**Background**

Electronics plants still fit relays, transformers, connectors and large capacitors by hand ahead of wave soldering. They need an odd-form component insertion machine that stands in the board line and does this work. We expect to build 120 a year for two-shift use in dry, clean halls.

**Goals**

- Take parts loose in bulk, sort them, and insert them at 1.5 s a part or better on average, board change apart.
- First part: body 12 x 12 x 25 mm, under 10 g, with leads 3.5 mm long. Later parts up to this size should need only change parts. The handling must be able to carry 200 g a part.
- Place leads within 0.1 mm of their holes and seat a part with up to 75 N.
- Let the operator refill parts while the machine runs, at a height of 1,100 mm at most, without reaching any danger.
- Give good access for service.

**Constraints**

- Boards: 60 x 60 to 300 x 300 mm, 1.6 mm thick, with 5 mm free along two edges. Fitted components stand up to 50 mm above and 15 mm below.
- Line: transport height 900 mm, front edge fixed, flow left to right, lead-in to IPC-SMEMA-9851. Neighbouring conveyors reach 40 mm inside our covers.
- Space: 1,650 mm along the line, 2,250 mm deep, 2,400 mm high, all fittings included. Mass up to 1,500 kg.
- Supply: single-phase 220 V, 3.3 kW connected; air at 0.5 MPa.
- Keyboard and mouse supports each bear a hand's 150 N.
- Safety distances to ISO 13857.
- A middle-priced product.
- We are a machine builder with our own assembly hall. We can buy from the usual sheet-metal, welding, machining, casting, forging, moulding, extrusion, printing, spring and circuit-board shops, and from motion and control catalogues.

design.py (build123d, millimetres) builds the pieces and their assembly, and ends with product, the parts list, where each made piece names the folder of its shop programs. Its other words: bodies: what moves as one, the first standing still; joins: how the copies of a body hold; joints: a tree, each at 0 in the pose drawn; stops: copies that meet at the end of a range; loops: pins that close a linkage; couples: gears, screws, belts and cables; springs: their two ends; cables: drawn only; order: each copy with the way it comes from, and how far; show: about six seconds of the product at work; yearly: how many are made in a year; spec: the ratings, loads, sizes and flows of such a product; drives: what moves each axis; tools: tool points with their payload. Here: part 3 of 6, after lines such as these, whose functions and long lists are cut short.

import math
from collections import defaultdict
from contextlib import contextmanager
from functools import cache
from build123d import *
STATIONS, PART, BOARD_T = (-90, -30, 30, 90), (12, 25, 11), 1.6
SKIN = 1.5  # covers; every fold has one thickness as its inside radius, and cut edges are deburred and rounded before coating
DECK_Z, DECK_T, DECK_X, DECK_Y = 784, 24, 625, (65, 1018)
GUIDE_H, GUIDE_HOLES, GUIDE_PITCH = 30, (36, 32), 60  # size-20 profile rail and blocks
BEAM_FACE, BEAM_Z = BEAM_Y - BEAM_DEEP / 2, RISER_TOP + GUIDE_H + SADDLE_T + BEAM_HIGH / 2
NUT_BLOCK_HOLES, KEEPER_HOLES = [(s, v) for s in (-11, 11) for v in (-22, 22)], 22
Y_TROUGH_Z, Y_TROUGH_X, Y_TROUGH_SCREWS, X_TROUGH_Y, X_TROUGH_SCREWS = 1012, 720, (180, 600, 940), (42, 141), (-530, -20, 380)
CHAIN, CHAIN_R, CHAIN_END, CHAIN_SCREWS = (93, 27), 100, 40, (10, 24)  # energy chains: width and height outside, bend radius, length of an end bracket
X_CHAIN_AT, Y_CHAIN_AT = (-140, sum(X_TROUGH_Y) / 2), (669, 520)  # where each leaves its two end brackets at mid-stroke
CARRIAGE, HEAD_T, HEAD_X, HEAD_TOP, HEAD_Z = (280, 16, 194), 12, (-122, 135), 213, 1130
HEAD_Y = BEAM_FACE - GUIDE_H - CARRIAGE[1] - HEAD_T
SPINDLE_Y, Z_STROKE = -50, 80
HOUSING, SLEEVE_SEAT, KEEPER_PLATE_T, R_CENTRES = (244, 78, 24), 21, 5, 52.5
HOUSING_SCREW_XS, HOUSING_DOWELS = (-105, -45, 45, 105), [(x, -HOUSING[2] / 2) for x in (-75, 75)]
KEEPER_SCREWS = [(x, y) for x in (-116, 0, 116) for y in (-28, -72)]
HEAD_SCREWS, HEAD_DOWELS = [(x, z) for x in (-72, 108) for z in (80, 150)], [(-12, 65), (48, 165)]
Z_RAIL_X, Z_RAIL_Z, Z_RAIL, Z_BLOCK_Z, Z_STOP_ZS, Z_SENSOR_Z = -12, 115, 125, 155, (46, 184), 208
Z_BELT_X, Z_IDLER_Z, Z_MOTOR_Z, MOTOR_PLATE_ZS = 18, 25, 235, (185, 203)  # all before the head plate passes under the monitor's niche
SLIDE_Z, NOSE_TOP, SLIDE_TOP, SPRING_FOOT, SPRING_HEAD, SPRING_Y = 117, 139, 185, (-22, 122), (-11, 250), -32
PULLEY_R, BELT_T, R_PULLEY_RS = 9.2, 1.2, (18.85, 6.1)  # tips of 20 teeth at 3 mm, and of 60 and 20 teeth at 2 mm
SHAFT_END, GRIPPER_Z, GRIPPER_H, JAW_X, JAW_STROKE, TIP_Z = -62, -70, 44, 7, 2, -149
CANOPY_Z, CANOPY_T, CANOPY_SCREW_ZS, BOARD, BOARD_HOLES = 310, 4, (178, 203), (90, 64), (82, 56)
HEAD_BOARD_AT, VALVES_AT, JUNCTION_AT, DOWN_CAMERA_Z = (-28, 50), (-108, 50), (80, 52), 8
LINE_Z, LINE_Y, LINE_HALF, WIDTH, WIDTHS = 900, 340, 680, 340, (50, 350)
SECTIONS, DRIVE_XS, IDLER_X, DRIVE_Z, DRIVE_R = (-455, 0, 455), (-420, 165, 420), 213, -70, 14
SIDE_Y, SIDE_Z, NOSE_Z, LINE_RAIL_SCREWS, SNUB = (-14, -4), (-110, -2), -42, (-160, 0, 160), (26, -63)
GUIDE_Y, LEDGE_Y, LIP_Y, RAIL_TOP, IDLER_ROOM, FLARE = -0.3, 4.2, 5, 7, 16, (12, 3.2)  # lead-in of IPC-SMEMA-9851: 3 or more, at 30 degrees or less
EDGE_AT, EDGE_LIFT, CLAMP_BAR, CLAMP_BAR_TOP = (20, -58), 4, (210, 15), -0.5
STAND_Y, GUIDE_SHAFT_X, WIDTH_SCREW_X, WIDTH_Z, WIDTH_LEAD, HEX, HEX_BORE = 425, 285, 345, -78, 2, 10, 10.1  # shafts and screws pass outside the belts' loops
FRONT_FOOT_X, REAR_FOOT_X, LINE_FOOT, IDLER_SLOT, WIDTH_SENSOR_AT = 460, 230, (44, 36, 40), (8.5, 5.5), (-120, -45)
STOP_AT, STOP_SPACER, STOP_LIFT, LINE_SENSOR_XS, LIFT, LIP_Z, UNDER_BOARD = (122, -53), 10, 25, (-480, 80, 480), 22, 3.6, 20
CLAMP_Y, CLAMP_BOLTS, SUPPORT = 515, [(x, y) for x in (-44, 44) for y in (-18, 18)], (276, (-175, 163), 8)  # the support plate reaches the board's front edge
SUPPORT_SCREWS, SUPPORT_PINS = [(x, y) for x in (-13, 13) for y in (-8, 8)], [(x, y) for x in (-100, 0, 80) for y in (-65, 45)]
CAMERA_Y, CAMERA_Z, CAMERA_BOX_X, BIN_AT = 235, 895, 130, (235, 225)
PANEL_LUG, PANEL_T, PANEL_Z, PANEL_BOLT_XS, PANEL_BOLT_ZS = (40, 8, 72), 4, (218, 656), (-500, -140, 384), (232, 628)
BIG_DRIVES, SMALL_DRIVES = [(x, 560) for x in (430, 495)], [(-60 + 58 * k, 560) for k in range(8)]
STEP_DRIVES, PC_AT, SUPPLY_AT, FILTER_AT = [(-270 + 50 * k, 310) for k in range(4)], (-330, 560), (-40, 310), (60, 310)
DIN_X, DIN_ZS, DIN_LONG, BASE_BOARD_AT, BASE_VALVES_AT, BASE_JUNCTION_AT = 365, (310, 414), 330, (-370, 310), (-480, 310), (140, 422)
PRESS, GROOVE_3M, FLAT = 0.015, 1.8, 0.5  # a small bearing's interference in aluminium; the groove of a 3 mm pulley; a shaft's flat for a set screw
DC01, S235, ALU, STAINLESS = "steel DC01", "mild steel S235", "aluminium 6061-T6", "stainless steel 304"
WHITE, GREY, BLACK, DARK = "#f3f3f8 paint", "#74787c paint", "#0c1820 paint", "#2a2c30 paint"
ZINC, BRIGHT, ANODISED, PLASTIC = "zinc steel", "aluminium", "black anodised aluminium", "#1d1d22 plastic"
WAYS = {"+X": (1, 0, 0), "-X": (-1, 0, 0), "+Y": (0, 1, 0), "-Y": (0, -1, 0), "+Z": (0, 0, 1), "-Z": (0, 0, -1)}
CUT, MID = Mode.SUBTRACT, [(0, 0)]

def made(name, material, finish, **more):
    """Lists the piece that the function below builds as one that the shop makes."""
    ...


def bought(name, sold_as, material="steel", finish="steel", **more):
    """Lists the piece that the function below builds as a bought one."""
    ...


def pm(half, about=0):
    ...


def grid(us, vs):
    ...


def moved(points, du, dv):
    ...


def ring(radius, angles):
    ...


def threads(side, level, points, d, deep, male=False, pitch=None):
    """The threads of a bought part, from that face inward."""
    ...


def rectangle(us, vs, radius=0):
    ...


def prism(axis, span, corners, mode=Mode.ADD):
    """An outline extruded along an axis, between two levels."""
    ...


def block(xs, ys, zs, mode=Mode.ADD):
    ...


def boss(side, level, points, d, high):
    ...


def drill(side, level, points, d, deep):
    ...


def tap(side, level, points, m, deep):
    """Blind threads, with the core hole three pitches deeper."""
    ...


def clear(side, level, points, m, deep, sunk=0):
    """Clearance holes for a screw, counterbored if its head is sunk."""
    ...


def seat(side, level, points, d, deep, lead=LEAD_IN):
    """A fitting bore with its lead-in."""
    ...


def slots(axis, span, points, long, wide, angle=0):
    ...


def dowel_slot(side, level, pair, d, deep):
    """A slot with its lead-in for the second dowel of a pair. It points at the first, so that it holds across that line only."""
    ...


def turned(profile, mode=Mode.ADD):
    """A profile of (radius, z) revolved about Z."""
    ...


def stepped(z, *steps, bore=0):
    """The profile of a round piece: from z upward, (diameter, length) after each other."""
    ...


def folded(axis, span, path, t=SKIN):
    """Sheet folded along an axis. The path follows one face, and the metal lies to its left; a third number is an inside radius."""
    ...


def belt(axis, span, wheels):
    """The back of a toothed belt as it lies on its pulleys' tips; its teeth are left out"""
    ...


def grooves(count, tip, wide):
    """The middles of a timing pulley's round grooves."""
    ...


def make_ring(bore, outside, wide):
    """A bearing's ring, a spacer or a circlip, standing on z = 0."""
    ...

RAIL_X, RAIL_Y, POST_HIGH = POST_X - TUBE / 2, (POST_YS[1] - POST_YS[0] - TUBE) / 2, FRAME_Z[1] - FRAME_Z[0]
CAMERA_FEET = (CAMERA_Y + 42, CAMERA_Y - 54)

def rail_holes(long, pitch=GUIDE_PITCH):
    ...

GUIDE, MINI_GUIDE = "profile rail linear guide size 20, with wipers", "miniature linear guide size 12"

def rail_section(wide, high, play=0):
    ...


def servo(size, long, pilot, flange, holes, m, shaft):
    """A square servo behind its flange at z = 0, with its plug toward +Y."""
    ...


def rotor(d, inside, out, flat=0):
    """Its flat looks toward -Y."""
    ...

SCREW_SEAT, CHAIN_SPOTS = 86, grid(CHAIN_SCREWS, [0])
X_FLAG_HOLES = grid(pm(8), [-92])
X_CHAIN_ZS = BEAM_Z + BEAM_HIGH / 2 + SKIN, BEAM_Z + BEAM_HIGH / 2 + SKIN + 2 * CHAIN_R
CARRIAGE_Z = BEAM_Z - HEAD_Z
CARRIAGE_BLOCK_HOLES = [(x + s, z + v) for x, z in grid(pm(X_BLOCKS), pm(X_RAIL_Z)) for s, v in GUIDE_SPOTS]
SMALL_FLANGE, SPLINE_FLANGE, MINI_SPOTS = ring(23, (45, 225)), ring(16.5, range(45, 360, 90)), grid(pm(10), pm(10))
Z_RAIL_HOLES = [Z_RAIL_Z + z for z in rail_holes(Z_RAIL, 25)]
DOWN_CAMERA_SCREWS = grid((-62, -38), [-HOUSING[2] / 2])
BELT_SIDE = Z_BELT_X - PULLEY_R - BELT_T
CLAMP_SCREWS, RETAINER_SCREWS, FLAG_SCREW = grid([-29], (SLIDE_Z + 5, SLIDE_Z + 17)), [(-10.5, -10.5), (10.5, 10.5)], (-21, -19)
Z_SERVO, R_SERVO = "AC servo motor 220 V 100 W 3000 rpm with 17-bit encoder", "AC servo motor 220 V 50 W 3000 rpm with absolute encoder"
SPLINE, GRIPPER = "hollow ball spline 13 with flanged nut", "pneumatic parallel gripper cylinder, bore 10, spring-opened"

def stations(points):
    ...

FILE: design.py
@made("Carriage plate", ALU, BRIGHT)
def make_carriage_plate():
    """Its back, y = 0, lies on the X blocks."""
    wide, t, high = CARRIAGE
    with BuildPart() as part:
        prism("Y", (-t, 0), rectangle(pm(wide / 2), pm(high / 2), 4))
        clear("-Y", -t, CARRIAGE_BLOCK_HOLES, 5, t, 6)
        clear("-Y", -t, NUT_BLOCK_HOLES, 6, t, 7)
        drill("-Y", -t, moved(HEAD_SCREWS + HEAD_DOWELS, 0, -CARRIAGE_Z), 6, t)
        drill("-Y", -t, X_FLAG_HOLES, 4, t)
        for side, x in (("-X", -wide / 2), ("+X", wide / 2)):
            tap(side, x, [(-t / 2, z - CARRIAGE_Z) for z in CANOPY_SCREW_ZS], 4, 10)
    return part.part


@made("Head plate", ALU, ANODISED)
def make_head_plate():
    """The housing's two dowels come in from its front and the carriage's two from its back, each pair into a hole and a slot."""
    with BuildPart() as part:
        prism("Y", (0, HEAD_T), rectangle(HEAD_X, (-HOUSING[2], HEAD_TOP), 4))
        clear("-Y", 0, HEAD_SCREWS, 6, HEAD_T, 6.5)
        clear("+Y", HEAD_T, grid(HOUSING_SCREW_XS, [-HOUSING[2] / 2]), 5, HEAD_T, 5.5)
        drill("-Y", 0, [HEAD_DOWELS[0], HOUSING_DOWELS[0]], 6, HEAD_T)
        dowel_slot("-Y", 0, HOUSING_DOWELS, 6, HEAD_T)
        dowel_slot("+Y", HEAD_T, HEAD_DOWELS, 6, HEAD_T)
        drill("-Y", 0, stations(grid([Z_RAIL_X], Z_RAIL_HOLES) + grid(pm(9.5, Z_RAIL_X), [Z_SENSOR_Z])), 3, HEAD_T)
        drill("-Y", 0, stations(grid([Z_RAIL_X], Z_STOP_ZS) + grid([Z_BELT_X], MOTOR_PLATE_ZS)), 4, HEAD_T)
        drill("-Y", 0, stations([(Z_BELT_X, Z_IDLER_Z)]), 5, HEAD_T)
    return part.part


@made("Spindle housing", ALU, ANODISED)
def make_spindle_housing():
    wide, deep, high = HOUSING
    with BuildPart() as part:
        block(pm(wide / 2), (-deep, 0), (-high, 0))
        seat("+Z", 0, grid(STATIONS, [SPINDLE_Y]), 42, SLEEVE_SEAT)
        drill("+Z", 0, grid(STATIONS, [SPINDLE_Y]), 38, high)
        tap("+Z", 0, KEEPER_SCREWS, 4, 10)
        tap("+Y", 0, grid(HOUSING_SCREW_XS, [-high / 2]), 5, 12)
        seat("+Y", 0, HOUSING_DOWELS, 6, 12)
        tap("-X", -wide / 2, DOWN_CAMERA_SCREWS, 4, 7)
    return part.part


@made("Keeper plate", ALU, ANODISED)
def make_keeper_plate():
    """Traps the sleeves' bearings, and carries the four R motors in front of the housing."""
    motor_y, t = SPINDLE_Y - R_CENTRES, KEEPER_PLATE_T
    with BuildPart() as part:
        prism("Z", (0, t), rectangle(pm(HOUSING[0] / 2), (motor_y - 23, -20), 4))
        drill("+Z", t, grid(STATIONS, [SPINDLE_Y]), 38, t)
        drill("+Z", t, grid(STATIONS, [motor_y]), 30.6, t)  # a motor shifts in it to set its belt
        drill("+Z", t, stations(moved(SMALL_FLANGE, 0, motor_y)), 4, t)
        clear("+Z", t, KEEPER_SCREWS, 4, t)
    return part.part


SLEEVE = [(12.5, -35), (21, -35), (21.5, -34.5), (21.5, -25), (16.5, -25), (16.5, -SLEEVE_SEAT), (15, -SLEEVE_SEAT), (15, -0.8), (14.5, -0.3), (12.5, -0.3),
          (12.5, 17.5), (11.7, 17.5), (11.7, 20), (12.5, 20), (12.5, 28.2), (11.7, 29), (7.5, 29), (7.5, -3.5), (12.01, -3.5), (12.01, -34.5)]
SLEEVE_NUT_Z = 21


@made("Spline sleeve", "steel C45", "blackened steel", threads=threads("+Z", 29, MID, 25, 9, True, 1))
def make_spline_sleeve():
    """Its nut clamps the pulley and both bearings against its collar."""
    with BuildPart() as part:
        turned(SLEEVE)
        tap("-Z", -35, SPLINE_FLANGE, 4, 6.5)
    return part.part


@bought("Sleeve nut", "self-locking bearing nut M25 x 1", threads=threads("+Z", 7, MID, 25, 7, pitch=1))
def make_sleeve_nut():
    with BuildPart() as part:
        turned(stepped(0, (34, 7), bore=25))
        with PolarLocations(17, 4):
            Box(3, 4, 14, mode=CUT)
    return part.part


@bought("Outer spacer", "ground spacer ring 38 x 42 x 7")
def make_outer_spacer():
    return make_ring(38, 41.9, SLEEVE_SEAT - 14)


@bought("Inner spacer", "ground spacer ring 30 x 33 x 7")
def make_inner_spacer():
    return make_ring(30.1, 33, SLEEVE_SEAT - 14)


def spline_ribs(span, play):
    for side in (-1, 1):
        block((side * (5 + play), side * 7), pm(1.5 - play), span, Mode.ADD if play else CUT)


@bought("Spline nut", SPLINE)
def make_spline_nut():
    with BuildPart() as part:
        turned(stepped(-42, (43, 7), (24, 29), bore=13.04))
        spline_ribs((-42, -6), 0.02)
        clear("-Z", -42, SPLINE_FLANGE, 4, 7)
    return part.part


SHAFT_TOP = NOSE_TOP + 9


@bought("Spline shaft", SPLINE, threads=threads("+Z", SHAFT_TOP, MID, 10, 9, True, 0.75) + threads("+Z", SHAFT_TOP, MID, 5, 6))
def make_spline_shaft():
    with BuildPart() as part:
        turned(stepped(SHAFT_END, (10, 16), (13, NOSE_TOP - 26 - SHAFT_END), (10, 19), bore=3))
        spline_ribs((SHAFT_END + 16, NOSE_TOP - 30), 0)
        block(pm(5), (-5, -4.5), (SHAFT_END + 4, SHAFT_END + 12), CUT)
        drill("+Z", SHAFT_TOP, MID, 5, 6)
    return part.part


@bought("Spindle nut", "lock nut M10 x 0.75", threads=threads("+Z", 8, MID, 10, 8, pitch=0.75))
def make_spindle_nut():
    with BuildPart() as part:
        turned(stepped(0, (12.6, 3), bore=10))
        prism("Z", (3, 8), ring(7.5, range(0, 360, 60)))
        drill("+Z", 8, MID, 10, 8)
    return part.part


@bought("Air union", "rotary air union M5 for 4 mm tube", "brass", "chrome", threads=threads("+Z", 0, MID, 5, 4, True))
def make_air_union():
    with BuildPart() as part:
        turned(stepped(-4, (5, 4), (9, 5), (12, 12), (9, 6), bore=2.5))
    return part.part


ADAPTER = [(1.5, 0.8), (3.5, 0.8), (3.5, 0), (14.5, 0), (15, 0.5), (15, 5), (8, 5), (8, 23.5), (7.5, 24), (5.5, 24), (5.01, 23.5), (5.01, 8), (3.5, 8), (3.5, 7.2), (1.5, 7.2)]


@made("Tool adapter", "stainless steel 303", "stainless steel")
def make_tool_adapter():
    """Shaft and gripper bear on it metal to metal, and each squeezes an O-ring by 20%."""
    with BuildPart() as part:
        turned(ADAPTER)
        clear("+Z", 5, grid(pm(11.25), [0]), 3, 5)
        drill("-Y", -8, [(0, 16)], 3, 5)
    return part.part


@bought("Adapter seal", "ORING 5x1", "rubber NBR", "black rubber")
def make_adapter_seal():
    with BuildPart() as part:
        Torus(3, 0.5)
    return part.part


@bought("Gripper", GRIPPER, "aluminium", BRIGHT, threads=threads("+Z", 0, grid(pm(11.25), [0]), 3, 7))
def make_gripper():
    with BuildPart() as part:
        prism("Z", (6 - GRIPPER_H, 0), rectangle(pm(14.5), pm(8.2), 2))
        block(pm(14.5), pm(6), (-GRIPPER_H, 6 - GRIPPER_H))
        block(pm(15), pm(3), (-GRIPPER_H, 4 - GRIPPER_H), CUT)
        drill("+Z", 0, grid(pm(11.25), [0]), 3, 7)
        drill("+Z", 0, MID, 3, 6)
    return part.part


JAW_HOLES = grid([0], (-4, -9.5))


@bought("Gripper jaw", GRIPPER, threads=threads("+X", 2, JAW_HOLES, 2.5, 4))
def make_gripper_jaw():
    with BuildPart() as part:
        block((-3, 5), pm(2.98), (0, 3.98))
        block(pm(2), pm(2.5), (-12, 0))
        drill("+X", 2, JAW_HOLES, 2.5, 4)
    return part.part


FINGER_TIP = TIP_Z - GRIPPER_Z + GRIPPER_H


@made("Finger", "stainless steel 303", "stainless steel")
def make_finger():
    """It lies on the jaw's outer face. Its pad carries the part, and its shoulder pushes it home."""
    shoulder = FINGER_TIP + PART[2]
    with BuildPart() as part:
        prism("Y", pm(4), [(2, -1), (2, -15, 2), (-3, -19), (-3, shoulder), (1, shoulder, 1.6), (1, FINGER_TIP), (3.5, FINGER_TIP), (5, shoulder), (5, -1)])
        clear("+X", 5, JAW_HOLES, 2.5, 3)
    return part.part


@bought("Finger pad", "self-adhesive grip pad 8 x 9 x 1", "rubber NBR", "black rubber")
def make_finger_pad():
    with BuildPart() as part:
        block((0, 1), pm(4), (FINGER_TIP, FINGER_TIP + PART[2] - 2))
    return part.part


@bought("Z rail", MINI_GUIDE)
def make_z_rail():
    with BuildPart() as part:
        prism("X", pm(Z_RAIL / 2), rail_section(12, 8))
        clear("+Z", 8, grid(rail_holes(Z_RAIL, 25), [0]), 3, 8, 4.5)
    return part.part


@bought("Z block", MINI_GUIDE, threads=threads("+Z", 13, MINI_SPOTS, 3, 3.5))
def make_z_block():
    with BuildPart() as part:
        block(pm(16), pm(13.5), (3, 13))
        block(pm(22.7), pm(13), (3, 12.5))
        prism("X", pm(23), rail_section(12, 8, 0.02), CUT)
        drill("+Z", 13, MINI_SPOTS, 3, 3.5)
    return part.part


CUP, CUP_FLOAT = (22, 11.5), (0.3, 0.05)  # the bearing cup: across and high, and its play in the slide both ways
BEARING_CUP = [(8, -CUP[1]), (CUP[0] / 2, -CUP[1]), (CUP[0] / 2, 0), (9.8, 0), (9.5, -0.3), (9.5, -10), (8, -10)]


@made("Bearing cup", "stainless steel 303", "stainless steel")
def make_bearing_cup():
    """Seats the spindle's two bearings. It floats sideways in the slide, so that the spline alone guides the spindle."""
    with BuildPart() as part:
        turned(BEARING_CUP)
    return part.part

@made("Z slide", ALU, BRIGHT)
def make_z_slide():
    """Its back lies on the Z block, its side takes the belt, and its nose holds the bearing cup."""
    with BuildPart() as part:
        block((-26, BELT_SIDE), (-25, -13), (SLIDE_Z, SLIDE_TOP))
        prism("Z", (SLIDE_Z, NOSE_TOP), [(-14, -25), (-14, SPINDLE_Y - 14), (14, SPINDLE_Y - 14), (14, -36), (BELT_SIDE, -36), (BELT_SIDE, -25)])
        seat("+Z", NOSE_TOP, [(0, SPINDLE_Y)], CUP[0] + CUP_FLOAT[0], CUP[1] + CUP_FLOAT[1], 0.3)
        drill("+Z", NOSE_TOP, [(0, SPINDLE_Y)], 16, NOSE_TOP - SLIDE_Z)
        tap("+Z", NOSE_TOP, moved(RETAINER_SCREWS, 0, SPINDLE_Y), 3, 8)
        tap("+Z", SLIDE_TOP, [FLAG_SCREW], 3, 7)
        tap("+X", BELT_SIDE, CLAMP_SCREWS, 3, 8)
        clear("-Y", -25, moved(MINI_SPOTS, Z_RAIL_X, Z_BLOCK_Z), 3, 12, 3)
        drill("-Y", -25, [SPRING_FOOT], 4, 12)
    return part.part


@made("Bearing retainer", DC01, ZINC)
def make_bearing_retainer():
    with BuildPart() as part:
        prism("Z", (0, 2), rectangle(pm(14), pm(14), 3))
        drill("+Z", 2, MID, 16.5, 2)
        clear("+Z", 2, RETAINER_SCREWS, 3, 2)
    return part.part


@made("Belt clamp", ALU, BRIGHT)
def make_belt_clamp():
    """Its grooves take the belt's teeth and press the belt on the slide."""
    with BuildPart() as part:
        prism("Z", (SLIDE_Z + 1, NOSE_TOP - 1), [(0, -33), (0, -24), (BELT_T, -24), (BELT_T, -13.5), (5, -13.5), (5, -33)])
        for k in range(6):
            block((0, BELT_T + 1.2), (-22.8, -13.5), pm(0.9, SLIDE_Z + 3.5 + 3 * k), CUT)
        clear("+X", 5, CLAMP_SCREWS, 3, 5)
    return part.part


@made("Z flag", DC01, ZINC)
def make_z_flag():
    with BuildPart() as part:
        folded("Y", pm(5, FLAG_SCREW[1]), [(-26, 0), (Z_RAIL_X + SKIN / 2, 0), (Z_RAIL_X + SKIN / 2, Z_SENSOR_Z + 3 - SLIDE_TOP)])
        clear("+Z", SKIN, [FLAG_SCREW], 3, SKIN)
    return part.part


@made("Z motor plate", S235, ZINC)
def make_z_motor_plate():
    """About the motor's axis; its slots set the belt's tension, and its horn holds the spring."""
    horn, top, low = SPRING_HEAD[0] - Z_BELT_X, SPRING_HEAD[1] - Z_MOTOR_Z, MOTOR_PLATE_ZS[0] - Z_MOTOR_Z - 10
    with BuildPart() as part:
        prism("Y", (-5, 0), [(-11, low, 3), (11, low, 3), (11, -22, 3), (22, -22, 3), (22, 22, 3), (horn - 6, 22, 3), (horn - 6, top - 7, 3), (-22, -4, 3), (-22, -22, 3), (-11, -22, 3)])
        drill("-Y", -5, MID, 30.2, 5)
        drill("-Y", -5, SMALL_FLANGE + [(horn, top)], 4, 5)
        slots("Y", (-5, 0), [(0, z - Z_MOTOR_Z) for z in MOTOR_PLATE_ZS], 9, 5, 90)
    return part.part


@bought("Z motor", Z_SERVO, "aluminium", DARK, grams=450)
def make_z_motor():
    return servo(40, 96, (30, 2.5), 5, SMALL_FLANGE, 4, 8)


@bought("R motor", R_SERVO, "aluminium", DARK, grams=330)
def make_r_motor():
    return servo(40, 76, (30, 2.5), 5, SMALL_FLANGE, 4, 8)


@bought("Z rotor", Z_SERVO)
@bought("R rotor", R_SERVO)
def make_small_rotor():
    return rotor(8, 35, 25, FLAT)


def timing_pulley(count, tip, wide, hub, bore, m, groove):
    """Hub (diameter, length) from z = 0, then flange, teeth and flange; the set screw comes from -Y."""
    with BuildPart() as part:
        turned(stepped(0, hub, (2 * tip + 5, 1), (2 * tip, wide), (2 * tip + 5, 1), bore=bore))
        drill("+Z", hub[1] + 1 + wide, grooves(count, tip, groove), groove, wide)
        drill("-Y", -hub[0] / 2, [(0, hub[1] - 3)], m, hub[0] / 2)
    return part.part


@bought("Z pulley", "timing pulley 3M, 20 teeth, bore 8", "aluminium", BRIGHT, threads=threads("-Y", -8, [(0, 3)], 3, 4))
def make_z_pulley():
    return timing_pulley(20, PULLEY_R, 10, (16, 6), 8, 3, GROOVE_3M)


@bought("R motor pulley", "timing pulley 2GT, 20 teeth, bore 8", "aluminium", BRIGHT, threads=threads("-Y", -8, [(0, 3)], 3, 4))
def make_r_motor_pulley():
    return timing_pulley(20, R_PULLEY_RS[1], 7, (16, 6), 8, 3, 1.1)


@bought("Sleeve pulley", "timing pulley 2GT, 60 teeth, bore 25", "aluminium", BRIGHT, threads=threads("-Y", -16.5, [(0, 9)], 3, 4))
def make_sleeve_pulley():
    return timing_pulley(60, R_PULLEY_RS[0], 7, (33, 12), 25, 3, 1.1)


Z_IDLER, LINE_IDLER = "ball-bearing idler 18 x 10 on an M5 stud", "ball-bearing idler 18 x 4 on an M5 stud"


def idler_stud(thread, collar, wide):
    with BuildPart() as part:
        turned(stepped(-thread, (5, thread), (9, collar), (6, wide), (9, 1)))
        prism("Z", pm(2, collar + wide), ring(1.75, range(0, 360, 60)), CUT)
    return part.part


@bought("Z idler stud", Z_IDLER, threads=threads("+Z", 0, MID, 5, 9, True))
def make_z_idler_stud():
    return idler_stud(9, 12, 12)


@bought("Z idler", Z_IDLER, "aluminium", BRIGHT)
def make_z_idler():
    with BuildPart() as part:
        turned(stepped(12, (2 * PULLEY_R + 5, 1), (2 * PULLEY_R, 10), (2 * PULLEY_R + 5, 1), bore=6.04))
    return part.part


@bought("Z belt", "timing belt 480-3M, 9 wide", "rubber", "black rubber")
def make_z_belt():
    return belt("Y", (-22.5, -13.5), [(0, Z_IDLER_Z, PULLEY_R), (0, Z_MOTOR_Z, PULLEY_R)])


@bought("R belt", "timing belt 188-2GT, 6 wide", "rubber", "black rubber")
def make_r_belt():
    return belt("Z", (13.5, 19.5), [(0, 0, R_PULLEY_RS[0]), (0, -R_CENTRES, R_PULLEY_RS[1])])


@bought("Z stop", "urethane stop 10 x 10 on an M4 stud", "TPU", "#d8b23a plastic", threads=threads("+Z", 0, MID, 4, 8, True))
def make_z_stop():
    with BuildPart() as part:
        turned(stepped(-8, (4, 8), (10, 10)))
    return part.part


def spring_post(long):
    with BuildPart() as part:
        turned(stepped(-5, (4, 5), (6, long - 2), (3, 4), (6, 2)))
    return part.part


@bought("Short spring post", "grooved spring post M4 x 11", threads=threads("+Z", 0, MID, 4, 5, True))
def make_short_spring_post():
    return spring_post(7)


@bought("Long spring post", "grooved spring post M4 x 31", threads=threads("+Z", 0, MID, 4, 5, True))
def make_long_spring_post():
    return spring_post(27)


SPRING_WIRE, SPRING_D, SPRING_COILS, SPRING_FREE, SPRING_FITTED = 1, 12, 54, 75, round(math.dist(SPRING_FOOT, SPRING_HEAD) - 6, 1)


@made("Z spring", "spring steel", "steel")
def make_z_spring():
    """7 N at the top and 18 N at the bottom lift the 5.5 N of slide and spindle when the power is off."""
    return make_ring(SPRING_D - 2 * SPRING_WIRE, SPRING_D, SPRING_FITTED)


CANOPY_Y = (2, HEAD_T + CARRIAGE[1] + GUIDE_H + X_TROUGH_Y[1] + 4)
CARRIAGE_MID, HEAD_CHAIN_Y = HEAD_T + CARRIAGE[1] / 2, BEAM_FACE - HEAD_Y + X_CHAIN_AT[1]
CHAIN_POST_SCREWS = grid([X_CHAIN_AT[0] + CHAIN_END + 28], pm(32, HEAD_CHAIN_Y))
BOARD_SPOTS = grid(pm(BOARD_HOLES[0] / 2), pm(BOARD_HOLES[1] / 2))
JUNCTION_SCREWS, VALVE_SCREWS = grid(pm(46), [0]), grid([0], pm(34))
SENSOR_SOCKETS, VALVE_SOCKET, TRUNK_SOCKET = [(19 * k - 28.5, -24) for k in range(4)], (-26, 24), (2, 24)


@made("Canopy", "aluminium 5052-H32", BRIGHT)
def make_canopy():
    """Carries valves, board, junction box and the post of the X chain above the Z motors."""
    half, t = CARRIAGE[0] / 2 + CANOPY_T, CANOPY_T
    with BuildPart() as part:
        folded("Y", CANOPY_Y, [(half, CANOPY_SCREW_ZS[0] - 10), (half, CANOPY_Z), (-half, CANOPY_Z), (-half, CANOPY_SCREW_ZS[0] - 10)], t)
        prism("X", pm(half), [(34, 160), (34, 222, 8), (CANOPY_Y[1] + 5, CANOPY_Z - 28), (CANOPY_Y[1] + 5, 160)], CUT)
        clear("+X", half, grid([CARRIAGE_MID], CANOPY_SCREW_ZS), 4, 2 * half)
        prism("Z", (CANOPY_Z - t, CANOPY_Z), rectangle(pm(28, JUNCTION_AT[0]), pm(16, JUNCTION_AT[1] - 18), 4), CUT)
        drill("+Z", CANOPY_Z, moved(BOARD_SPOTS, *HEAD_BOARD_AT), 3, t)
        drill("+Z", CANOPY_Z, moved(VALVE_SCREWS, *VALVES_AT) + moved(JUNCTION_SCREWS, *JUNCTION_AT) + CHAIN_POST_SCREWS, 4, t)
    return part.part


@made("Chain post", "aluminium 5052-H32", BRIGHT)
def make_chain_post():
    """Stands on the canopy and holds the moving end of the X chain two bend radii over the trough."""
    t, left, high = CANOPY_T, X_CHAIN_AT[0], X_CHAIN_ZS[1] - HEAD_Z - CANOPY_Z
    with BuildPart() as part:
        folded("Y", pm(CHAIN[0] / 2, HEAD_CHAIN_Y), [(left, high - t), (left + CHAIN_END, high - t), (left + CHAIN_END, 0), (left + CHAIN_END + 38, 0)], t)
        clear("+Z", t, CHAIN_POST_SCREWS, 4, t)
        drill("+Z", high, moved(CHAIN_SPOTS, left, HEAD_CHAIN_Y), 4, t)
    return part.part


CAMERA_HOLES = (-52, -68)


@bought("Camera", "GigE camera 24 V 4 W with lens and red ring light", "aluminium", DARK, grams=190, threads=threads("+Y", 26, grid([0], CAMERA_HOLES), 3, 7))
def make_camera():
    """It looks along +Z from z = 0."""
    with BuildPart() as part:
        turned(stepped(-45, (30, 31), (48, 14)))
        block(pm(14.5), (-14.5, 26), (-75, -45))
        drill("+Z", 0, MID, 26, 10)
        drill("+Y", 26, grid([0], CAMERA_HOLES), 3, 7)
    return part.part


@made("Head camera plate", "aluminium 5052-H32", BRIGHT)
def make_head_camera_plate():
    with BuildPart() as part:
        prism("X", (-3, 0), rectangle(pm(20, SPINDLE_Y), (-HOUSING[2], DOWN_CAMERA_Z + 78), 4))
        clear("+X", 0, DOWN_CAMERA_SCREWS, 4, 3)
        clear("+X", 0, [(SPINDLE_Y, DOWN_CAMERA_Z - z) for z in CAMERA_HOLES], 3, 3)
    return part.part


# ---------------------------------------------------------------- conveyor, clamp and cameras

IDLER_Z, STEPPER_HOLES = -PULLEY_R - BELT_T, grid(pm(23.57), pm(23.57))  # NEMA 23
IDLERS = [(x + dx, IDLER_Z) for x in SECTIONS for dx in pm(IDLER_X)]
DRIVES, GUIDE_SHAFTS, WIDTH_SCREWS = grid(DRIVE_XS, [DRIVE_Z]), grid(pm(GUIDE_SHAFT_X), [WIDTH_Z]), grid(pm(WIDTH_SCREW_X), [WIDTH_Z])
LINE_RAIL_HOLES = [x + dx for x in SECTIONS for dx in LINE_RAIL_SCREWS]
BUSH_HOLES, LEAD_NUT_HOLES, FOOT_SCREW_Z = ring(21.5, range(45, 360, 90)), grid([0], pm(12.5)), DECK_Z + 22 - LINE_Z
STOP_HOLES, STOP_ROD_AT, LINE_SENSOR_Z, WIDTH_FLAG_HOLES = grid([0], pm(10)), (7, 9), -UNDER_BOARD - 14, grid([12], pm(8))
STOP_SCREWS, SNUBS = moved(STOP_HOLES, *STOP_AT), [(x - math.copysign(SNUB[0], x), SNUB[1]) for x in DRIVE_XS]
EDGE_HOLES, CLAMP_BAR_HOLES = grid(pm(16), [0]), grid(pm(14), [30])
EDGE_CYLINDER = f"single-acting guided air cylinder, bore 12, stroke {EDGE_LIFT}, spring return"
STEPPER, LEAD_SCREW = "stepper motor NEMA 23, 24 V 2 A, 1 N m", "trapezoidal lead screw 12 x 2 with bronze nut"
CLAMP_CYLINDER, STOP_CYLINDER = f"double-acting guided air cylinder, bore 25, stroke {LIFT}", f"double-acting compact air cylinder, bore 10, stroke {STOP_LIFT}"


def side_plate(side):
    """Carries three belts and their rail; side is 1 for the fixed front one and -1 for the moving rear one."""
    inward, (outer, inner), t = "+Y" if side > 0 else "-Y", [side * y for y in SIDE_Y], SIDE_Y[1] - SIDE_Y[0]
    half = [(FRONT_FOOT_X + 30, SIDE_Z[0], 8), (FRONT_FOOT_X + 70, NOSE_Z, 10), (LINE_HALF, NOSE_Z, 4), (LINE_HALF, SIDE_Z[1], 4)]
    with BuildPart() as part:
        prism("Y", (outer, inner), half + [(-x, z, r) for x, z, r in half[::-1]])
        slots("Y", (outer, inner), IDLERS, *IDLER_SLOT)  # the belts are tensioned in them
        seat(inward, inner, DRIVES, 26 - PRESS, 5, 0.3)
        drill(inward, inner, DRIVES, 23.5, t)
        clear(inward, inner, SNUBS, 5, t)
        drill(inward, inner, moved(EDGE_HOLES, *EDGE_AT), 4, t)
        tap("+Z", SIDE_Z[1], grid(LINE_RAIL_HOLES, [(outer + inner) / 2]), 4, 9)
        if side > 0:
            seat(inward, inner, GUIDE_SHAFTS, 20.02, 3, 0.3)
            clear(inward, inner, GUIDE_SHAFTS, 8, t)
            seat(inward, inner, WIDTH_SCREWS, 16 - PRESS, 5, 0.3)
            drill(inward, inner, WIDTH_SCREWS, 13.5, t)
            clear(inward, inner, [(x + dx, FOOT_SCREW_Z) for x in pm(FRONT_FOOT_X) for dx in pm(12)], 6, t)
            drill(inward, inner, STOP_SCREWS, 4, t)
            drill(inward, inner, [(x + dx, LINE_SENSOR_Z) for x in LINE_SENSOR_XS for dx in pm(9)], 3, t)
            drill(inward, inner, [(x - 25, LINE_SENSOR_Z) for x in (*LINE_SENSOR_XS, STOP_AT[0])], 8.5, t)  # cable ways
        else:
            prism("Y", (outer, inner), rectangle(pm(SUPPORT[0] / 2 + 5), (SIDE_Z[0] - 10, SIDE_Z[0] + LIFT + 9), 4), CUT)
            drill(inward, inner, moved(WIDTH_FLAG_HOLES, *WIDTH_SENSOR_AT), 4, t)
            seat(inward, inner, GUIDE_SHAFTS, 32.02, t, 0.3)
            drill(inward, inner, WIDTH_SCREWS, 18.1, t)
            drill(inward, inner, [(x + dx, z + dz) for x, z in GUIDE_SHAFTS for dx, dz in BUSH_HOLES], 5, t)
            drill(inward, inner, [(x + dx, z + dz) for x, z in WIDTH_SCREWS for dx, dz in LEAD_NUT_HOLES], 4, t)
    return part.part


@made("Front side plate", ALU, BRIGHT)
def make_front_side_plate():
    return side_plate(1)


@made("Rear side plate", ALU, BRIGHT)
def make_rear_side_plate():
    return side_plate(-1)


LINE_MOTORS = DRIVES + WIDTH_SCREWS[1:]


@made("Motor stand", ALU, BRIGHT)
def make_motor_stand():
    """Behind the conveyor"""
    with BuildPart() as part:
        prism("Y", (0, 10), rectangle(pm(DRIVE_XS[-1] + 35), (SIDE_Z[0], -8), 4))
        drill("-Y", 0, moved(grid(pm(9.5), [0]), *WIDTH_SENSOR_AT), 3, 10)
        drill("-Y", 0, LINE_MOTORS, 38.2, 10)
        drill("-Y", 0, [(x + dx, z + dz) for x, z in LINE_MOTORS for dx, dz in STEPPER_HOLES], 4, 10)
        seat("-Y", 0, GUIDE_SHAFTS, 20.02, 3, 0.3)
        clear("-Y", 0, GUIDE_SHAFTS, 8, 10)
        seat("-Y", 0, WIDTH_SCREWS[:1], 16 - PRESS, 5, 0.3)
        drill("-Y", 0, WIDTH_SCREWS[:1], 13.5, 10)
        clear("-Y", 0, [(x + dx, FOOT_SCREW_Z) for x in pm(REAR_FOOT_X) for dx in pm(12)], 6, 10)
    return part.part


@made("Width flag", DC01, ZINC)
def make_width_flag():
    """On the rear side plate; at the greatest width it enters the home sensor on the motor stand"""
    reach = STAND_Y - WIDTHS[1] + SIDE_Y[0] - 18
    with BuildPart() as part:
        folded("Z", pm(14), [(-SKIN / 2, reach), (-SKIN / 2, 0), (20, 0)])
        clear("+Y", SKIN, WIDTH_FLAG_HOLES, 4, SKIN)
    return part.part


@made("Conveyor foot", ALU, BRIGHT)
def make_conveyor_foot():
    """Between a plate at y = 0 and the deck"""
    wide, deep, high = LINE_FOOT
    with BuildPart() as part:
        block(pm(wide / 2), (0, deep), (0, high))
        clear("+Z", high, grid(pm(12), [25]), 6, high, 12)
        tap("-Y", 0, grid(pm(12), [FOOT_SCREW_Z + LINE_Z - DECK_Z]), 6, 13)
    return part.part


LINE_RAIL_SECTION = [(SIDE_Y[0], SIDE_Z[1]), (SIDE_Y[1], SIDE_Z[1]), (SIDE_Y[1], -7), (LEDGE_Y, -7), (LEDGE_Y, -BELT_T), (GUIDE_Y, -BELT_T), (GUIDE_Y, LIP_Z), (LIP_Y, LIP_Z),
                     (LIP_Y, RAIL_TOP), (SIDE_Y[0], RAIL_TOP)]
# At the rail's right half: the ledge's gaps for the idlers and the lip's ramp, as X and Z, and the guide's flare, as X and Y
RAIL_GAPS = [rectangle(xs, (-12, -0.1), 2.5) for xs in ((IDLER_X - IDLER_ROOM, SECTIONS[2] - IDLER_X + IDLER_ROOM), (SECTIONS[2] + IDLER_X - IDLER_ROOM, LINE_HALF + 10))]
LIP_END = LINE_HALF - FLARE[0] - 2
RAIL_RAMP = [(LIP_END - 8, LIP_Z), (LIP_END, RAIL_TOP - 0.5), (LIP_END, RAIL_TOP)]
RAIL_FLARE = [(LINE_HALF - FLARE[0], GUIDE_Y), (LINE_HALF, GUIDE_Y - FLARE[1])]


@made("Conveyor rail", "aluminium 6063-T6", BRIGHT)
def make_conveyor_rail():
    """One length through all three sections: a ledge under the belts, a guide for the board's edge and a lip that the clamp bar lifts it against. Guide and lip are flared at both ends."""
    with BuildPart() as part:
        prism("X", (0, LINE_HALF), LINE_RAIL_SECTION)
        for gap in RAIL_GAPS:
            prism("Y", (SIDE_Y[1], LIP_Y), gap, CUT)
        prism("Y", (GUIDE_Y, LIP_Y), RAIL_RAMP + [(LINE_HALF, RAIL_TOP), (LINE_HALF, LIP_Z)], CUT)
        prism("Z", (SIDE_Z[1], RAIL_TOP), RAIL_FLARE + [(LINE_HALF, GUIDE_Y)], CUT)
        mirror(about=Plane.YZ)
        clear("+Z", RAIL_TOP, grid(LINE_RAIL_HOLES, [sum(SIDE_Y) / 2]), 4, RAIL_TOP - SIDE_Z[1])
    return part.part


@made("Clamp bar", STAINLESS, "stainless steel")
def make_clamp_bar():
    """Rises just inside the belt and pinches the board's edge under the lip, whatever its thickness"""
    top = CLAMP_BAR_TOP - EDGE_AT[1]
    half = [(22, CLAMP_BAR_HOLES[0][1] - 5, 2), (22, top - CLAMP_BAR[1], 3), (CLAMP_BAR[0] / 2, top - CLAMP_BAR[1], 2), (CLAMP_BAR[0] / 2, top, 3)]
    with BuildPart() as part:
        prism("Y", (-SKIN, 0), half + [(-x, z, r) for x, z, r in half[::-1]])
        clear("+Y", 0, CLAMP_BAR_HOLES, 3, SKIN)
    return part.part


@bought("Edge cylinder", EDGE_CYLINDER, "aluminium", BRIGHT)
def make_edge_cylinder():
    with BuildPart() as part:
        block(pm(22), (0, 16), (-14, 23))
        drill("+Z", 23, grid(pm(7), [8]), 6.1, 30)
        clear("+Y", 16, EDGE_HOLES, 4, 16, 4)
    return part.part


@bought("Edge piston", EDGE_CYLINDER, threads=threads("-Y", 0, CLAMP_BAR_HOLES, 3, 8))
def make_edge_piston():
    with BuildPart() as part:
        block(pm(22), (0, 16), (25, 35))
        boss("+Z", -7, grid(pm(7), [8]), 6, 32)
        drill("-Y", 0, CLAMP_BAR_HOLES, 3, 8)
    return part.part


@bought("Conveyor idler stud", LINE_IDLER, threads=threads("+Z", 0, MID, 5, 17, True))
def make_conveyor_idler_stud():
    return idler_stud(17, 2.7, 6.6)


@bought("Idler nut", "serrated flange nut M5", threads=threads("+Z", 5, MID, 5, 5))
def make_idler_nut():
    with BuildPart() as part:
        boss("+Z", 0, MID, 11.8, 1)
        prism("Z", (1, 5), ring(4.6, range(0, 360, 60)))
        drill("+Z", 5, MID, 5, 5)
    return part.part


@bought("Conveyor idler", LINE_IDLER, "aluminium", BRIGHT)
def make_conveyor_idler():
    """Its flanges stay 0.4 under the belt's back, on which the board rides."""
    with BuildPart() as part:
        turned(stepped(2.7, (2 * PULLEY_R + 1.6, 1), (2 * PULLEY_R, 4.6), (2 * PULLEY_R + 1.6, 1), bore=6.04))
    return part.part


def conveyor_belt(k):
    """A snub idler beside the drive pulley wraps it by 95 degrees or more, which is eight teeth."""
    (x, z), middle = SNUBS[k], SECTIONS[k]
    below = sorted([(DRIVE_XS[k] - middle, DRIVE_Z, DRIVE_R), (x - middle, z, -PULLEY_R - BELT_T)])
    return belt("Y", pm(2), [(-IDLER_X, IDLER_Z, PULLEY_R), *below, (IDLER_X, IDLER_Z, PULLEY_R)])


@bought("Outer belt", "antistatic timing belt 945-3M, 4 wide, endless", "TPU", "#2f8f5b plastic")
def make_outer_belt():
    return conveyor_belt(0)


@bought("Centre belt", "antistatic timing belt 966-3M, 4 wide, endless", "TPU", "#2f8f5b plastic")
def make_centre_belt():
    return conveyor_belt(1)


DRIVE_PULLEY = [(HEX / 2, -13), (8.2, -13), (8.5, -12.7), (8.5, -11.6), (8.1, -11.6), (8.1, -10.5), (8.5, -10.5), (8.5, 0), (9.8, 0), (9.8, 3), (DRIVE_R, 3), (DRIVE_R, 9), (HEX / 2, 9)]
PULLEY_GROOVES = grooves(30, DRIVE_R, GROOVE_3M)


@made("Drive pulley", ALU, BRIGHT)
def make_drive_pulley():
    """30 teeth at 3 mm; its hub runs in the side plate and slides on the hexagon shaft"""
    with BuildPart() as part:
        turned(DRIVE_PULLEY)
        drill("+Z", 9, PULLEY_GROOVES, GROOVE_3M, 6)
        prism("Z", (DRIVE_PULLEY[0][1], 9), ring(HEX_BORE / math.sqrt(3), range(0, 360, 60)), CUT)
    return part.part


@bought("Pulley circlip", "circlip DIN 471 17")
def make_pulley_circlip():
    """It sits outside the side plate, where its lugs and the pliers have room."""
    with BuildPart() as part:
        turned(stepped(0, (20.4, 1), bore=16.2))
        block(pm(4), (8.1, 11.9), (0, 1))
        block(pm(0.5), (7, 12), (0, 1), CUT)
        drill("+Z", 1, grid(pm(2.2), [10.1]), 1.7, 1)
    return part.part


@bought("Hub spacer", "spacer ring 17 x 20 x 5.5")
def make_hub_spacer():
    return make_ring(17.1, 20, 5.5)


HEX_SPAN = (SIDE_Y[0] - 3, STAND_Y - 15)
HEX_END = [(0, HEX_SPAN[1] - 13), (4, HEX_SPAN[1] - 13), (4, HEX_SPAN[1] - 0.5), (3.5, HEX_SPAN[1]), (0, HEX_SPAN[1])]


@made("Hexagon shaft", "stainless steel 303", "stainless steel")
def make_hexagon_shaft():
    """Turns both belts of a section at any width"""
    with BuildPart() as part:
        prism("Z", (HEX_SPAN[0], HEX_END[0][1]), ring(HEX / math.sqrt(3), range(0, 360, 60)))
        turned(HEX_END)
    return part.part


@bought("Stepper", STEPPER, finish=DARK, grams=650)
def make_stepper():
    with BuildPart() as part:
        prism("Z", (-56, 0), rectangle(pm(28.2), pm(28.2), 4))
        for x, y in STEPPER_HOLES:
            block(pm(5, x), pm(5, y), (-56, -5), CUT)
        boss("+Z", 0, MID, 38.1, 1.6)
        clear("+Z", 0, STEPPER_HOLES, 4, 5)
        drill("+Z", 1.6, MID, 8.1, 36.6)
    return part.part


@bought("Stepper rotor", STEPPER)
def make_stepper_rotor():
    return rotor(8, 35, 22, FLAT)


SMALL_COUPLING_SCREWS = grid([0], (16, 31))


@bought("Small coupling", "set-screw coupling 20 x 25, bores 8", "aluminium", BRIGHT, threads=threads("+Y", 10, SMALL_COUPLING_SCREWS, 4, 6))
def make_small_coupling():
    with BuildPart() as part:
        turned(stepped(11, (20, 10), (17, 5), (20, 10), bore=8))
        drill("+Y", 10, SMALL_COUPLING_SCREWS, 4, 10)
    return part.part


GUIDE_SHAFT = STAND_Y - SIDE_Y[1] + 6
BUSHING = "hardened shaft 20 with tapped ends and flanged linear ball bushing"


@bought("Guide shaft", BUSHING, finish="chrome", threads=threads("+Z", GUIDE_SHAFT, MID, 8, 18) + threads("-Z", 0, MID, 8, 18))
def make_guide_shaft():
    with BuildPart() as part:
        turned(stepped(0, (20, GUIDE_SHAFT)))
        drill("+Z", GUIDE_SHAFT, MID, 8, 18)
        drill("-Z", 0, MID, 8, 18)
    return part.part


@bought("Linear bushing", BUSHING)
def make_linear_bushing():
    with BuildPart() as part:
        turned(stepped(-34, (32, 34), (54, 8), bore=20.04))
        clear("+Z", 8, BUSH_HOLES, 5, 8)
    return part.part


def width_screw(shoulder, end):
    """Along Z as the conveyor's Y: pulley end, front journal, screw, rear end."""
    with BuildPart() as part:
        turned(stepped(-36, (8, 36 + SIDE_Y[1]), (10.4, 2), (12, shoulder - SIDE_Y[1] - 4), (10.4, 2), (8, end - shoulder)))
        block(pm(4), (-4, FLAT - 4), (-36, SIDE_Y[0] - 2), CUT)
    return part.part


@bought("Driven width screw", LEAD_SCREW)
def make_driven_width_screw():
    return width_screw(STAND_Y - 28, STAND_Y - 15)


@bought("Linked width screw", LEAD_SCREW)
def make_linked_width_screw():
    return width_screw(STAND_Y, STAND_Y + 7)


@bought("Pulley spacer", "spacer sleeve 8 x 10 x 7")
def make_pulley_spacer():
    return make_ring(8.1, 10, 7)


@bought("Width nut", LEAD_SCREW, "phosphor bronze", "brass")
def make_width_nut():
    with BuildPart() as part:
        turned(stepped(-16, (18, 16), (33, 5), bore=12.1))
        clear("+Z", 5, LEAD_NUT_HOLES, 4, 5)
    return part.part


@bought("Width belt", "timing belt 1440-3M, 9 wide", "rubber", "black rubber")
def make_width_belt():
    return belt("Y", pm(4.5), [(x, 0, PULLEY_R) for x in pm(WIDTH_SCREW_X)])


@bought("Stop cylinder", STOP_CYLINDER, "aluminium", BRIGHT)
def make_stop_cylinder():
    with BuildPart() as part:
        block(pm(12), (0, 16), (-28, 21))
        drill("+Z", 21, [STOP_ROD_AT], 5.1, 43)
        clear("+Y", 16, STOP_HOLES, 4, 16)
    return part.part


@bought("Stop spacer", "spacer sleeve 4.5 x 9 x 10")
def make_stop_spacer():
    return make_ring(4.5, 9, STOP_SPACER)


@bought("Stop rod", STOP_CYLINDER)
def make_stop_rod():
    with BuildPart() as part:
        turned(stepped(-22, (5, 44), (10, -UNDER_BOARD - STOP_AT[1] - 22)))
    return part.part


@bought("Board sensor", "diffuse optical sensor 24 V", "PBT-GF30", PLASTIC)
def make_board_sensor():
    with BuildPart() as part:
        block(pm(13), (0, 20), (-6, 14))
        clear("+Y", 20, grid(pm(9), [0]), 3, 20)
    return part.part


@bought("Clamp cylinder", CLAMP_CYLINDER, "aluminium", BRIGHT, grams=900)
def make_clamp_cylinder():
    with BuildPart() as part:
        prism("Z", (-68, 0), rectangle(pm(52), pm(26), 4))
        drill("+Z", 0, grid((-25, 0, 25), [0]), 12.1, 60)
        clear("+Z", 0, CLAMP_BOLTS, 6, 68)
    return part.part


@bought("Clamp piston", CLAMP_CYLINDER, threads=threads("+Z", DECK_T + 2, SUPPORT_SCREWS, 6, 12))
def make_clamp_piston():
    with BuildPart() as part:
        prism("Z", (DECK_T - 12, DECK_T + 2), rectangle(pm(34), pm(14), 3))
        boss("+Z", -60, grid((-25, 0, 25), [0]), 12, 48 + DECK_T)
        drill("+Z", DECK_T + 2, SUPPORT_SCREWS, 6, 12)
    return part.part


@made("Support plate", S235, ZINC)
def make_support_plate():
    """Its magnetic pins are set out by hand under each new board, and taken off to narrow the conveyor"""
    with BuildPart() as part:
        prism("Z", (0, SUPPORT[2]), rectangle(pm(SUPPORT[0] / 2), SUPPORT[1], 8))
        clear("+Z", SUPPORT[2], SUPPORT_SCREWS, 6, SUPPORT[2])
    return part.part


@bought("Support pin", "board support pin with pot magnet, screw-adjustable 83 to 89")
def make_support_pin():
    """Set to touch the clamped board at the end of the cylinder's stroke; it backs the board against the insertion."""
    with BuildPart() as part:
        turned(stepped(0, (20, 12), (8, 60), (3, LINE_Z + LIP_Z - BOARD_T - LIFT - DECK_Z - 2 - SUPPORT[2] - 72)))
    return part.part


@made("Camera stand", DC01, DARK)
def make_camera_stand():
    """Holds the four cameras that look up at the leads"""
    with BuildPart() as part:
        folded("X", pm(CAMERA_BOX_X), [(26, CAMERA_Z - DECK_Z), (26, 0), (52, 0)], 2)
        clear("+Y", 28, [(x, CAMERA_Z - DECK_Z + z) for x in STATIONS for z in CAMERA_HOLES], 3, 2)
        clear("+Z", 2, grid(pm(100), [CAMERA_FEET[0] - CAMERA_Y]), 5, 2)
    return part.part


@made("Camera cover", DC01, DARK)
def make_camera_cover():
    top = CAMERA_Z - DECK_Z + 1
    with BuildPart() as part:
        folded("X", pm(CAMERA_BOX_X), [(-64, 0), (-38, 0), (-38, top), (30, top)], 2)
        drill("+Z", top + 2, grid(STATIONS, [0]), 48, 2)
        clear("+Z", 2, grid(pm(100), [CAMERA_FEET[1] - CAMERA_Y]), 5, 2)
    return part.part


@bought("Reject bin", "antistatic bin 150 x 90 x 80", "PP", PLASTIC)
def make_reject_bin():
    with BuildPart() as part:
        prism("Z", (0, 80), rectangle(pm(75), pm(45), 6))
        prism("Z", (3, 80), rectangle(pm(73), pm(43), 4), CUT)
        drill("+Z", 3, grid(pm(45), [0]), 9.5, 3)  # it drops over two screw heads, and lifts out to be emptied
    return part.part


# ---------------------------------------------------------------- controls
# Devices stand on z = 0, with their terminals on top.

TABS = {"drive": 86, "stepper": 62, "supply": 70, "filter": 52, "pc": 92}  # half the distance between a device's two screws


@made("Electrical panel", "galvanised steel DX51D", ZINC)
def make_electrical_panel():
    fixed = [(BIG_DRIVES + SMALL_DRIVES, TABS["drive"]), (STEP_DRIVES, TABS["stepper"]), ([SUPPLY_AT], TABS["supply"]), ([FILTER_AT], TABS["filter"]),
             ([PC_AT], TABS["pc"]), ([BASE_VALVES_AT], 34)]
    with BuildPart() as part:
        prism("Y", (0, PANEL_T), rectangle(pm(RAIL_X - 8), PANEL_Z, 5))
        drill("+Y", PANEL_T, grid(PANEL_BOLT_XS, PANEL_BOLT_ZS), 8, PANEL_T)
        drill("+Y", PANEL_T, [(x, z + dz) for places, tab in fixed for x, z in places for dz in pm(tab)] + grid(pm(DIN_LONG / 2 - 10, DIN_X), DIN_ZS), 4, PANEL_T)
        drill("+Y", PANEL_T, moved(JUNCTION_SCREWS, *BASE_JUNCTION_AT), 4, PANEL_T)
        drill("+Y", PANEL_T, moved(BOARD_SPOTS, *BASE_BOARD_AT), 3, PANEL_T)
        drill("+Y", PANEL_T, [EARTH_AT], 4, PANEL_T)
        slots("Y", (0, PANEL_T), [PANEL_WAY], *PANEL_SLOT)
    return part.part


EARTH_AT, PANEL_WAY, PANEL_SLOT = (500, 230), (-170, 425), (160, 50)


@bought("Panel grommet", "oval grommet 160 x 50", "rubber", "black rubber")
def make_panel_grommet():
    long, wide = PANEL_SLOT
    with BuildPart() as part:
        for z, high, grow in ((-PANEL_T - 2, 2, 1.4), (-PANEL_T, PANEL_T, 0), (0, 3, 8)):
            with BuildSketch(Plane.XY.offset(z)):
                SlotOverall(long + grow, wide + grow)
                SlotOverall(long - 6, wide - 6, mode=CUT)
            extrude(amount=high)
    return part.part


def device(wide, deep, tab, fins=0):
    with BuildPart() as part:
        block(pm(wide / 2), pm(tab + 6), (0, 2))
        block(pm(wide / 2), pm(tab - 7), (2, deep - 8))
        for y in pm(tab / 2.2):
            block(pm(min(wide / 2 - 4, 60)), pm(tab / 4, y), (deep - 8, deep))
        for k in range(fins):
            block((wide / 2 - 10, wide / 2), pm(tab), (8 + 9 * k, 13 + 9 * k), CUT)
        clear("+Z", 2, grid([0], pm(tab)), 4, 2)
    return part.part


@bought("Gantry drive", "servo drive 220 V 750 W, 5.5 A, peak 17 A, 24 V control supply, safe torque off", "aluminium", "#3a3d44 plastic", grams=1300)
def make_gantry_drive():
    return device(55, 150, TABS["drive"], 6)


@bought("Head drive", "servo drive 220 V 100 W, 1.6 A, peak 5.8 A, 24 V control supply, safe torque off", "aluminium", "#3a3d44 plastic", grams=800)
def make_head_drive():
    return device(40, 150, TABS["drive"], 6)


@bought("Stepper drive", "stepper drive 24 V 4.2 A", "aluminium", DARK, grams=280)
def make_stepper_drive():
    return device(34, 76, TABS["stepper"], 3)


@bought("Power supply", "power supply 220 V to 24 V 20 A, 480 W, with fuse", "aluminium", BRIGHT, grams=1500)
def make_power_supply():
    return device(86, 128, TABS["supply"])


@bought("Mains filter", "mains filter 250 V 20 A", "aluminium", BRIGHT, grams=500)
def make_mains_filter():
    return device(58, 50, TABS["filter"])


@bought("Computer", "fanless industrial PC 24 V 60 W with motion controller, camera ports and light outputs", "aluminium", DARK, grams=4500)
def make_computer():
    return device(260, 110, TABS["pc"], 8)


@bought("DIN rail", "DIN rail 35 x 7.5", finish=ZINC)
def make_din_rail():
    with BuildPart() as part:
        half = [(13.5, 0), (13.5, 6.5), (17.5, 6.5), (17.5, 7.5), (12.5, 7.5), (12.5, 1)]
        prism("X", pm(DIN_LONG / 2), half + [(-y, z) for y, z in half[::-1]])
        clear("+Z", 1, grid(pm(DIN_LONG / 2 - 10), [0]), 4, 1)
    return part.part


def rail_device(wide, high, deep):
    """It clips behind the edges of a DIN rail 35."""
    with BuildPart() as part:
        block(pm(wide / 2), pm(high / 2), (4, deep - 14))
        block(pm(wide / 2), pm(22), (deep - 14, deep))
        block(pm(wide / 2), pm(17.5), (6.5, 7.5), CUT)
        block(pm(wide / 2), pm(17), (4, 6.5), CUT)
    return part.part


@bought("Feeder breaker", "two-pole circuit breaker (fuse) 230 V C6", "PA6", "#e6e6e6 plastic")
@bought("Drive breaker", "two-pole circuit breaker (fuse) 230 V C13", "PA6", "#e6e6e6 plastic")
@bought("Breaker", "two-pole circuit breaker (fuse) 230 V C20", "PA6", "#e6e6e6 plastic")
def make_breaker():
    return rail_device(36, 84, 76)


@bought("Contactor", "four-pole contactor 230 V 25 A with mirror contact, coil 24 V", "PA6", "#3a3d44 plastic")
def make_contactor():
    return rail_device(45, 78, 90)


@bought("Safety relay", "two-channel safety relay 24 V with delayed contacts, guard-lock output, feedback loop and manual reset", "PA6", "#e3c21c plastic")
def make_safety_relay():
    return rail_device(45, 100, 115)


@bought("Fuse module", "electronic fuse 24 V, eight channels of 1 to 10 A", "PA6", "#9aa0a8 plastic")
def make_fuse_module():
    return rail_device(45, 90, 100)


@bought("Terminal row", "terminal blocks 500 V 24 A, 32 ways, with earth terminals", "PA6", "#9aa0a8 plastic")
def make_terminal_row():
    return rail_device(170, 70, 60)


@bought("Valve block", "manifold with four 3/2 solenoid valves 24 V 1 W", "aluminium", "#c9ccd0 paint", grams=260)
def make_valve_block():
    with BuildPart() as part:
        block(pm(24), pm(40), (0, 16))
        for k in range(4):
            block(pm(5, 11 * k - 16.5), pm(27), (16, 42))
        clear("+Z", 16, VALVE_SCREWS, 4, 16)
    return part.part


@bought("Junction box", "terminal box 250 V with plugs for eight servo motors", "PA6", "#9aa0a8 plastic", grams=260)
def make_junction_box():
    with BuildPart() as part:
        block(pm(52), pm(10), (0, 3))
        prism("Z", (0, 46), rectangle(pm(40), pm(36), 4))
        clear("+Z", 3, JUNCTION_SCREWS, 4, 3)
    return part.part


@bought("Board spacer", "hexagon spacer M3 x 8, male and female", "brass", "brass", threads=threads("+Z", 0, MID, 3, 5, True) + threads("+Z", 8, MID, 3, 6))
def make_board_spacer():
    with BuildPart() as part:
        prism("Z", (0, 8), ring(2.9, range(0, 360, 60)))
        boss("-Z", 0, MID, 3, 5)
        drill("+Z", 8, MID, 3, 6)
    return part.part

@made("Valve board", "FR4", "#1f6b3a plastic")
def make_valve_board():
    """Switches four valves and gathers four sensors; one rides on the head, one sits in the base."""
    with BuildPart() as part:
        prism("Z", (0, 1.6), rectangle(pm(BOARD[0] / 2), pm(BOARD[1] / 2)))
        drill("+Z", 1.6, BOARD_SPOTS, 3.2, 1.6)
    return part.part


# ---------------------------------------------------------------- putting it together
# Each copy is entered once, in the order of assembly, with its place, its body and the way it comes from.
# The screws of gantry, head, conveyor and feeders are set in thread-locker, which no join lists
# Welds are listed at the step of their piece; each weldment is finished and coated before anything is fitted to it

places, bodies, order = defaultdict(list), defaultdict(list, frame=[]), []
joins, joints, couples, drives, springs, loops, stops, tools, cables = ([] for _ in range(9))
earths = {}
here = {"at": Location(), "body": "frame", "steps": order}
HOME = Location()


@contextmanager
def on(at=HOME, body=None, **more):
    """Sizes and ways inside are taken in that frame, and copies belong to that body."""
    before = dict(here)
    here.update(at=here["at"] * at, body=body or here["body"], **more)
    yield
    here.update(before)


def point(*p):
    return [round(v, 3) for v in (here["at"] * Pos(*p)).position]


def heading(way):
    return [round(b - a, 4) for a, b in zip(point(0, 0, 0), (here["at"] * Pos(*WAYS.get(way, way))).position)]


def copy(name, at=HOME, body=None):
    places[name].append(here["at"] * at)
    bodies[body or here["body"]].append(label := f"{name}-{len(places[name])}")
    return label


def step(copies, way, travel=None):
    """way: a side, a list of straight moves from the place outward, or "wound" for an endless belt, which in truth is slipped over its pulleys and then tensioned"""
    how = {"in_place": way} if way == "wound" else {"path": [heading(w) for w in way]} if isinstance(way, list) else {"from": heading(way), "travel": travel or 60}
    here["steps"].append({"put": list(copies), **how})
    return copies


def put(name, at, way, body=None, travel=None, **fixed):
    """One copy, or a list of them in one step; weld=[copies] and the like join them to those."""
    copies = step([copy(name, a, body) for a in (at if isinstance(at, list) else [at])], way, travel)
    joins.extend([c, other, how] for how, others in fixed.items() for other in others for c in copies)
    return copies if isinstance(at, list) else copies[0]


def unit(way, at, *parts):
    """The parts (name, body) of one bought unit."""
    return step([copy(name, at, body) for name, body in parts], way)


@contextmanager
def bench(name, way, travel=None):
    """What is put inside is built aside, and then comes from that way as one."""
    with on(steps=[]):
        yield
        steps = here["steps"]
    here["steps"].append({"group": name, "steps": steps})
    step(["@" + name], way, travel)
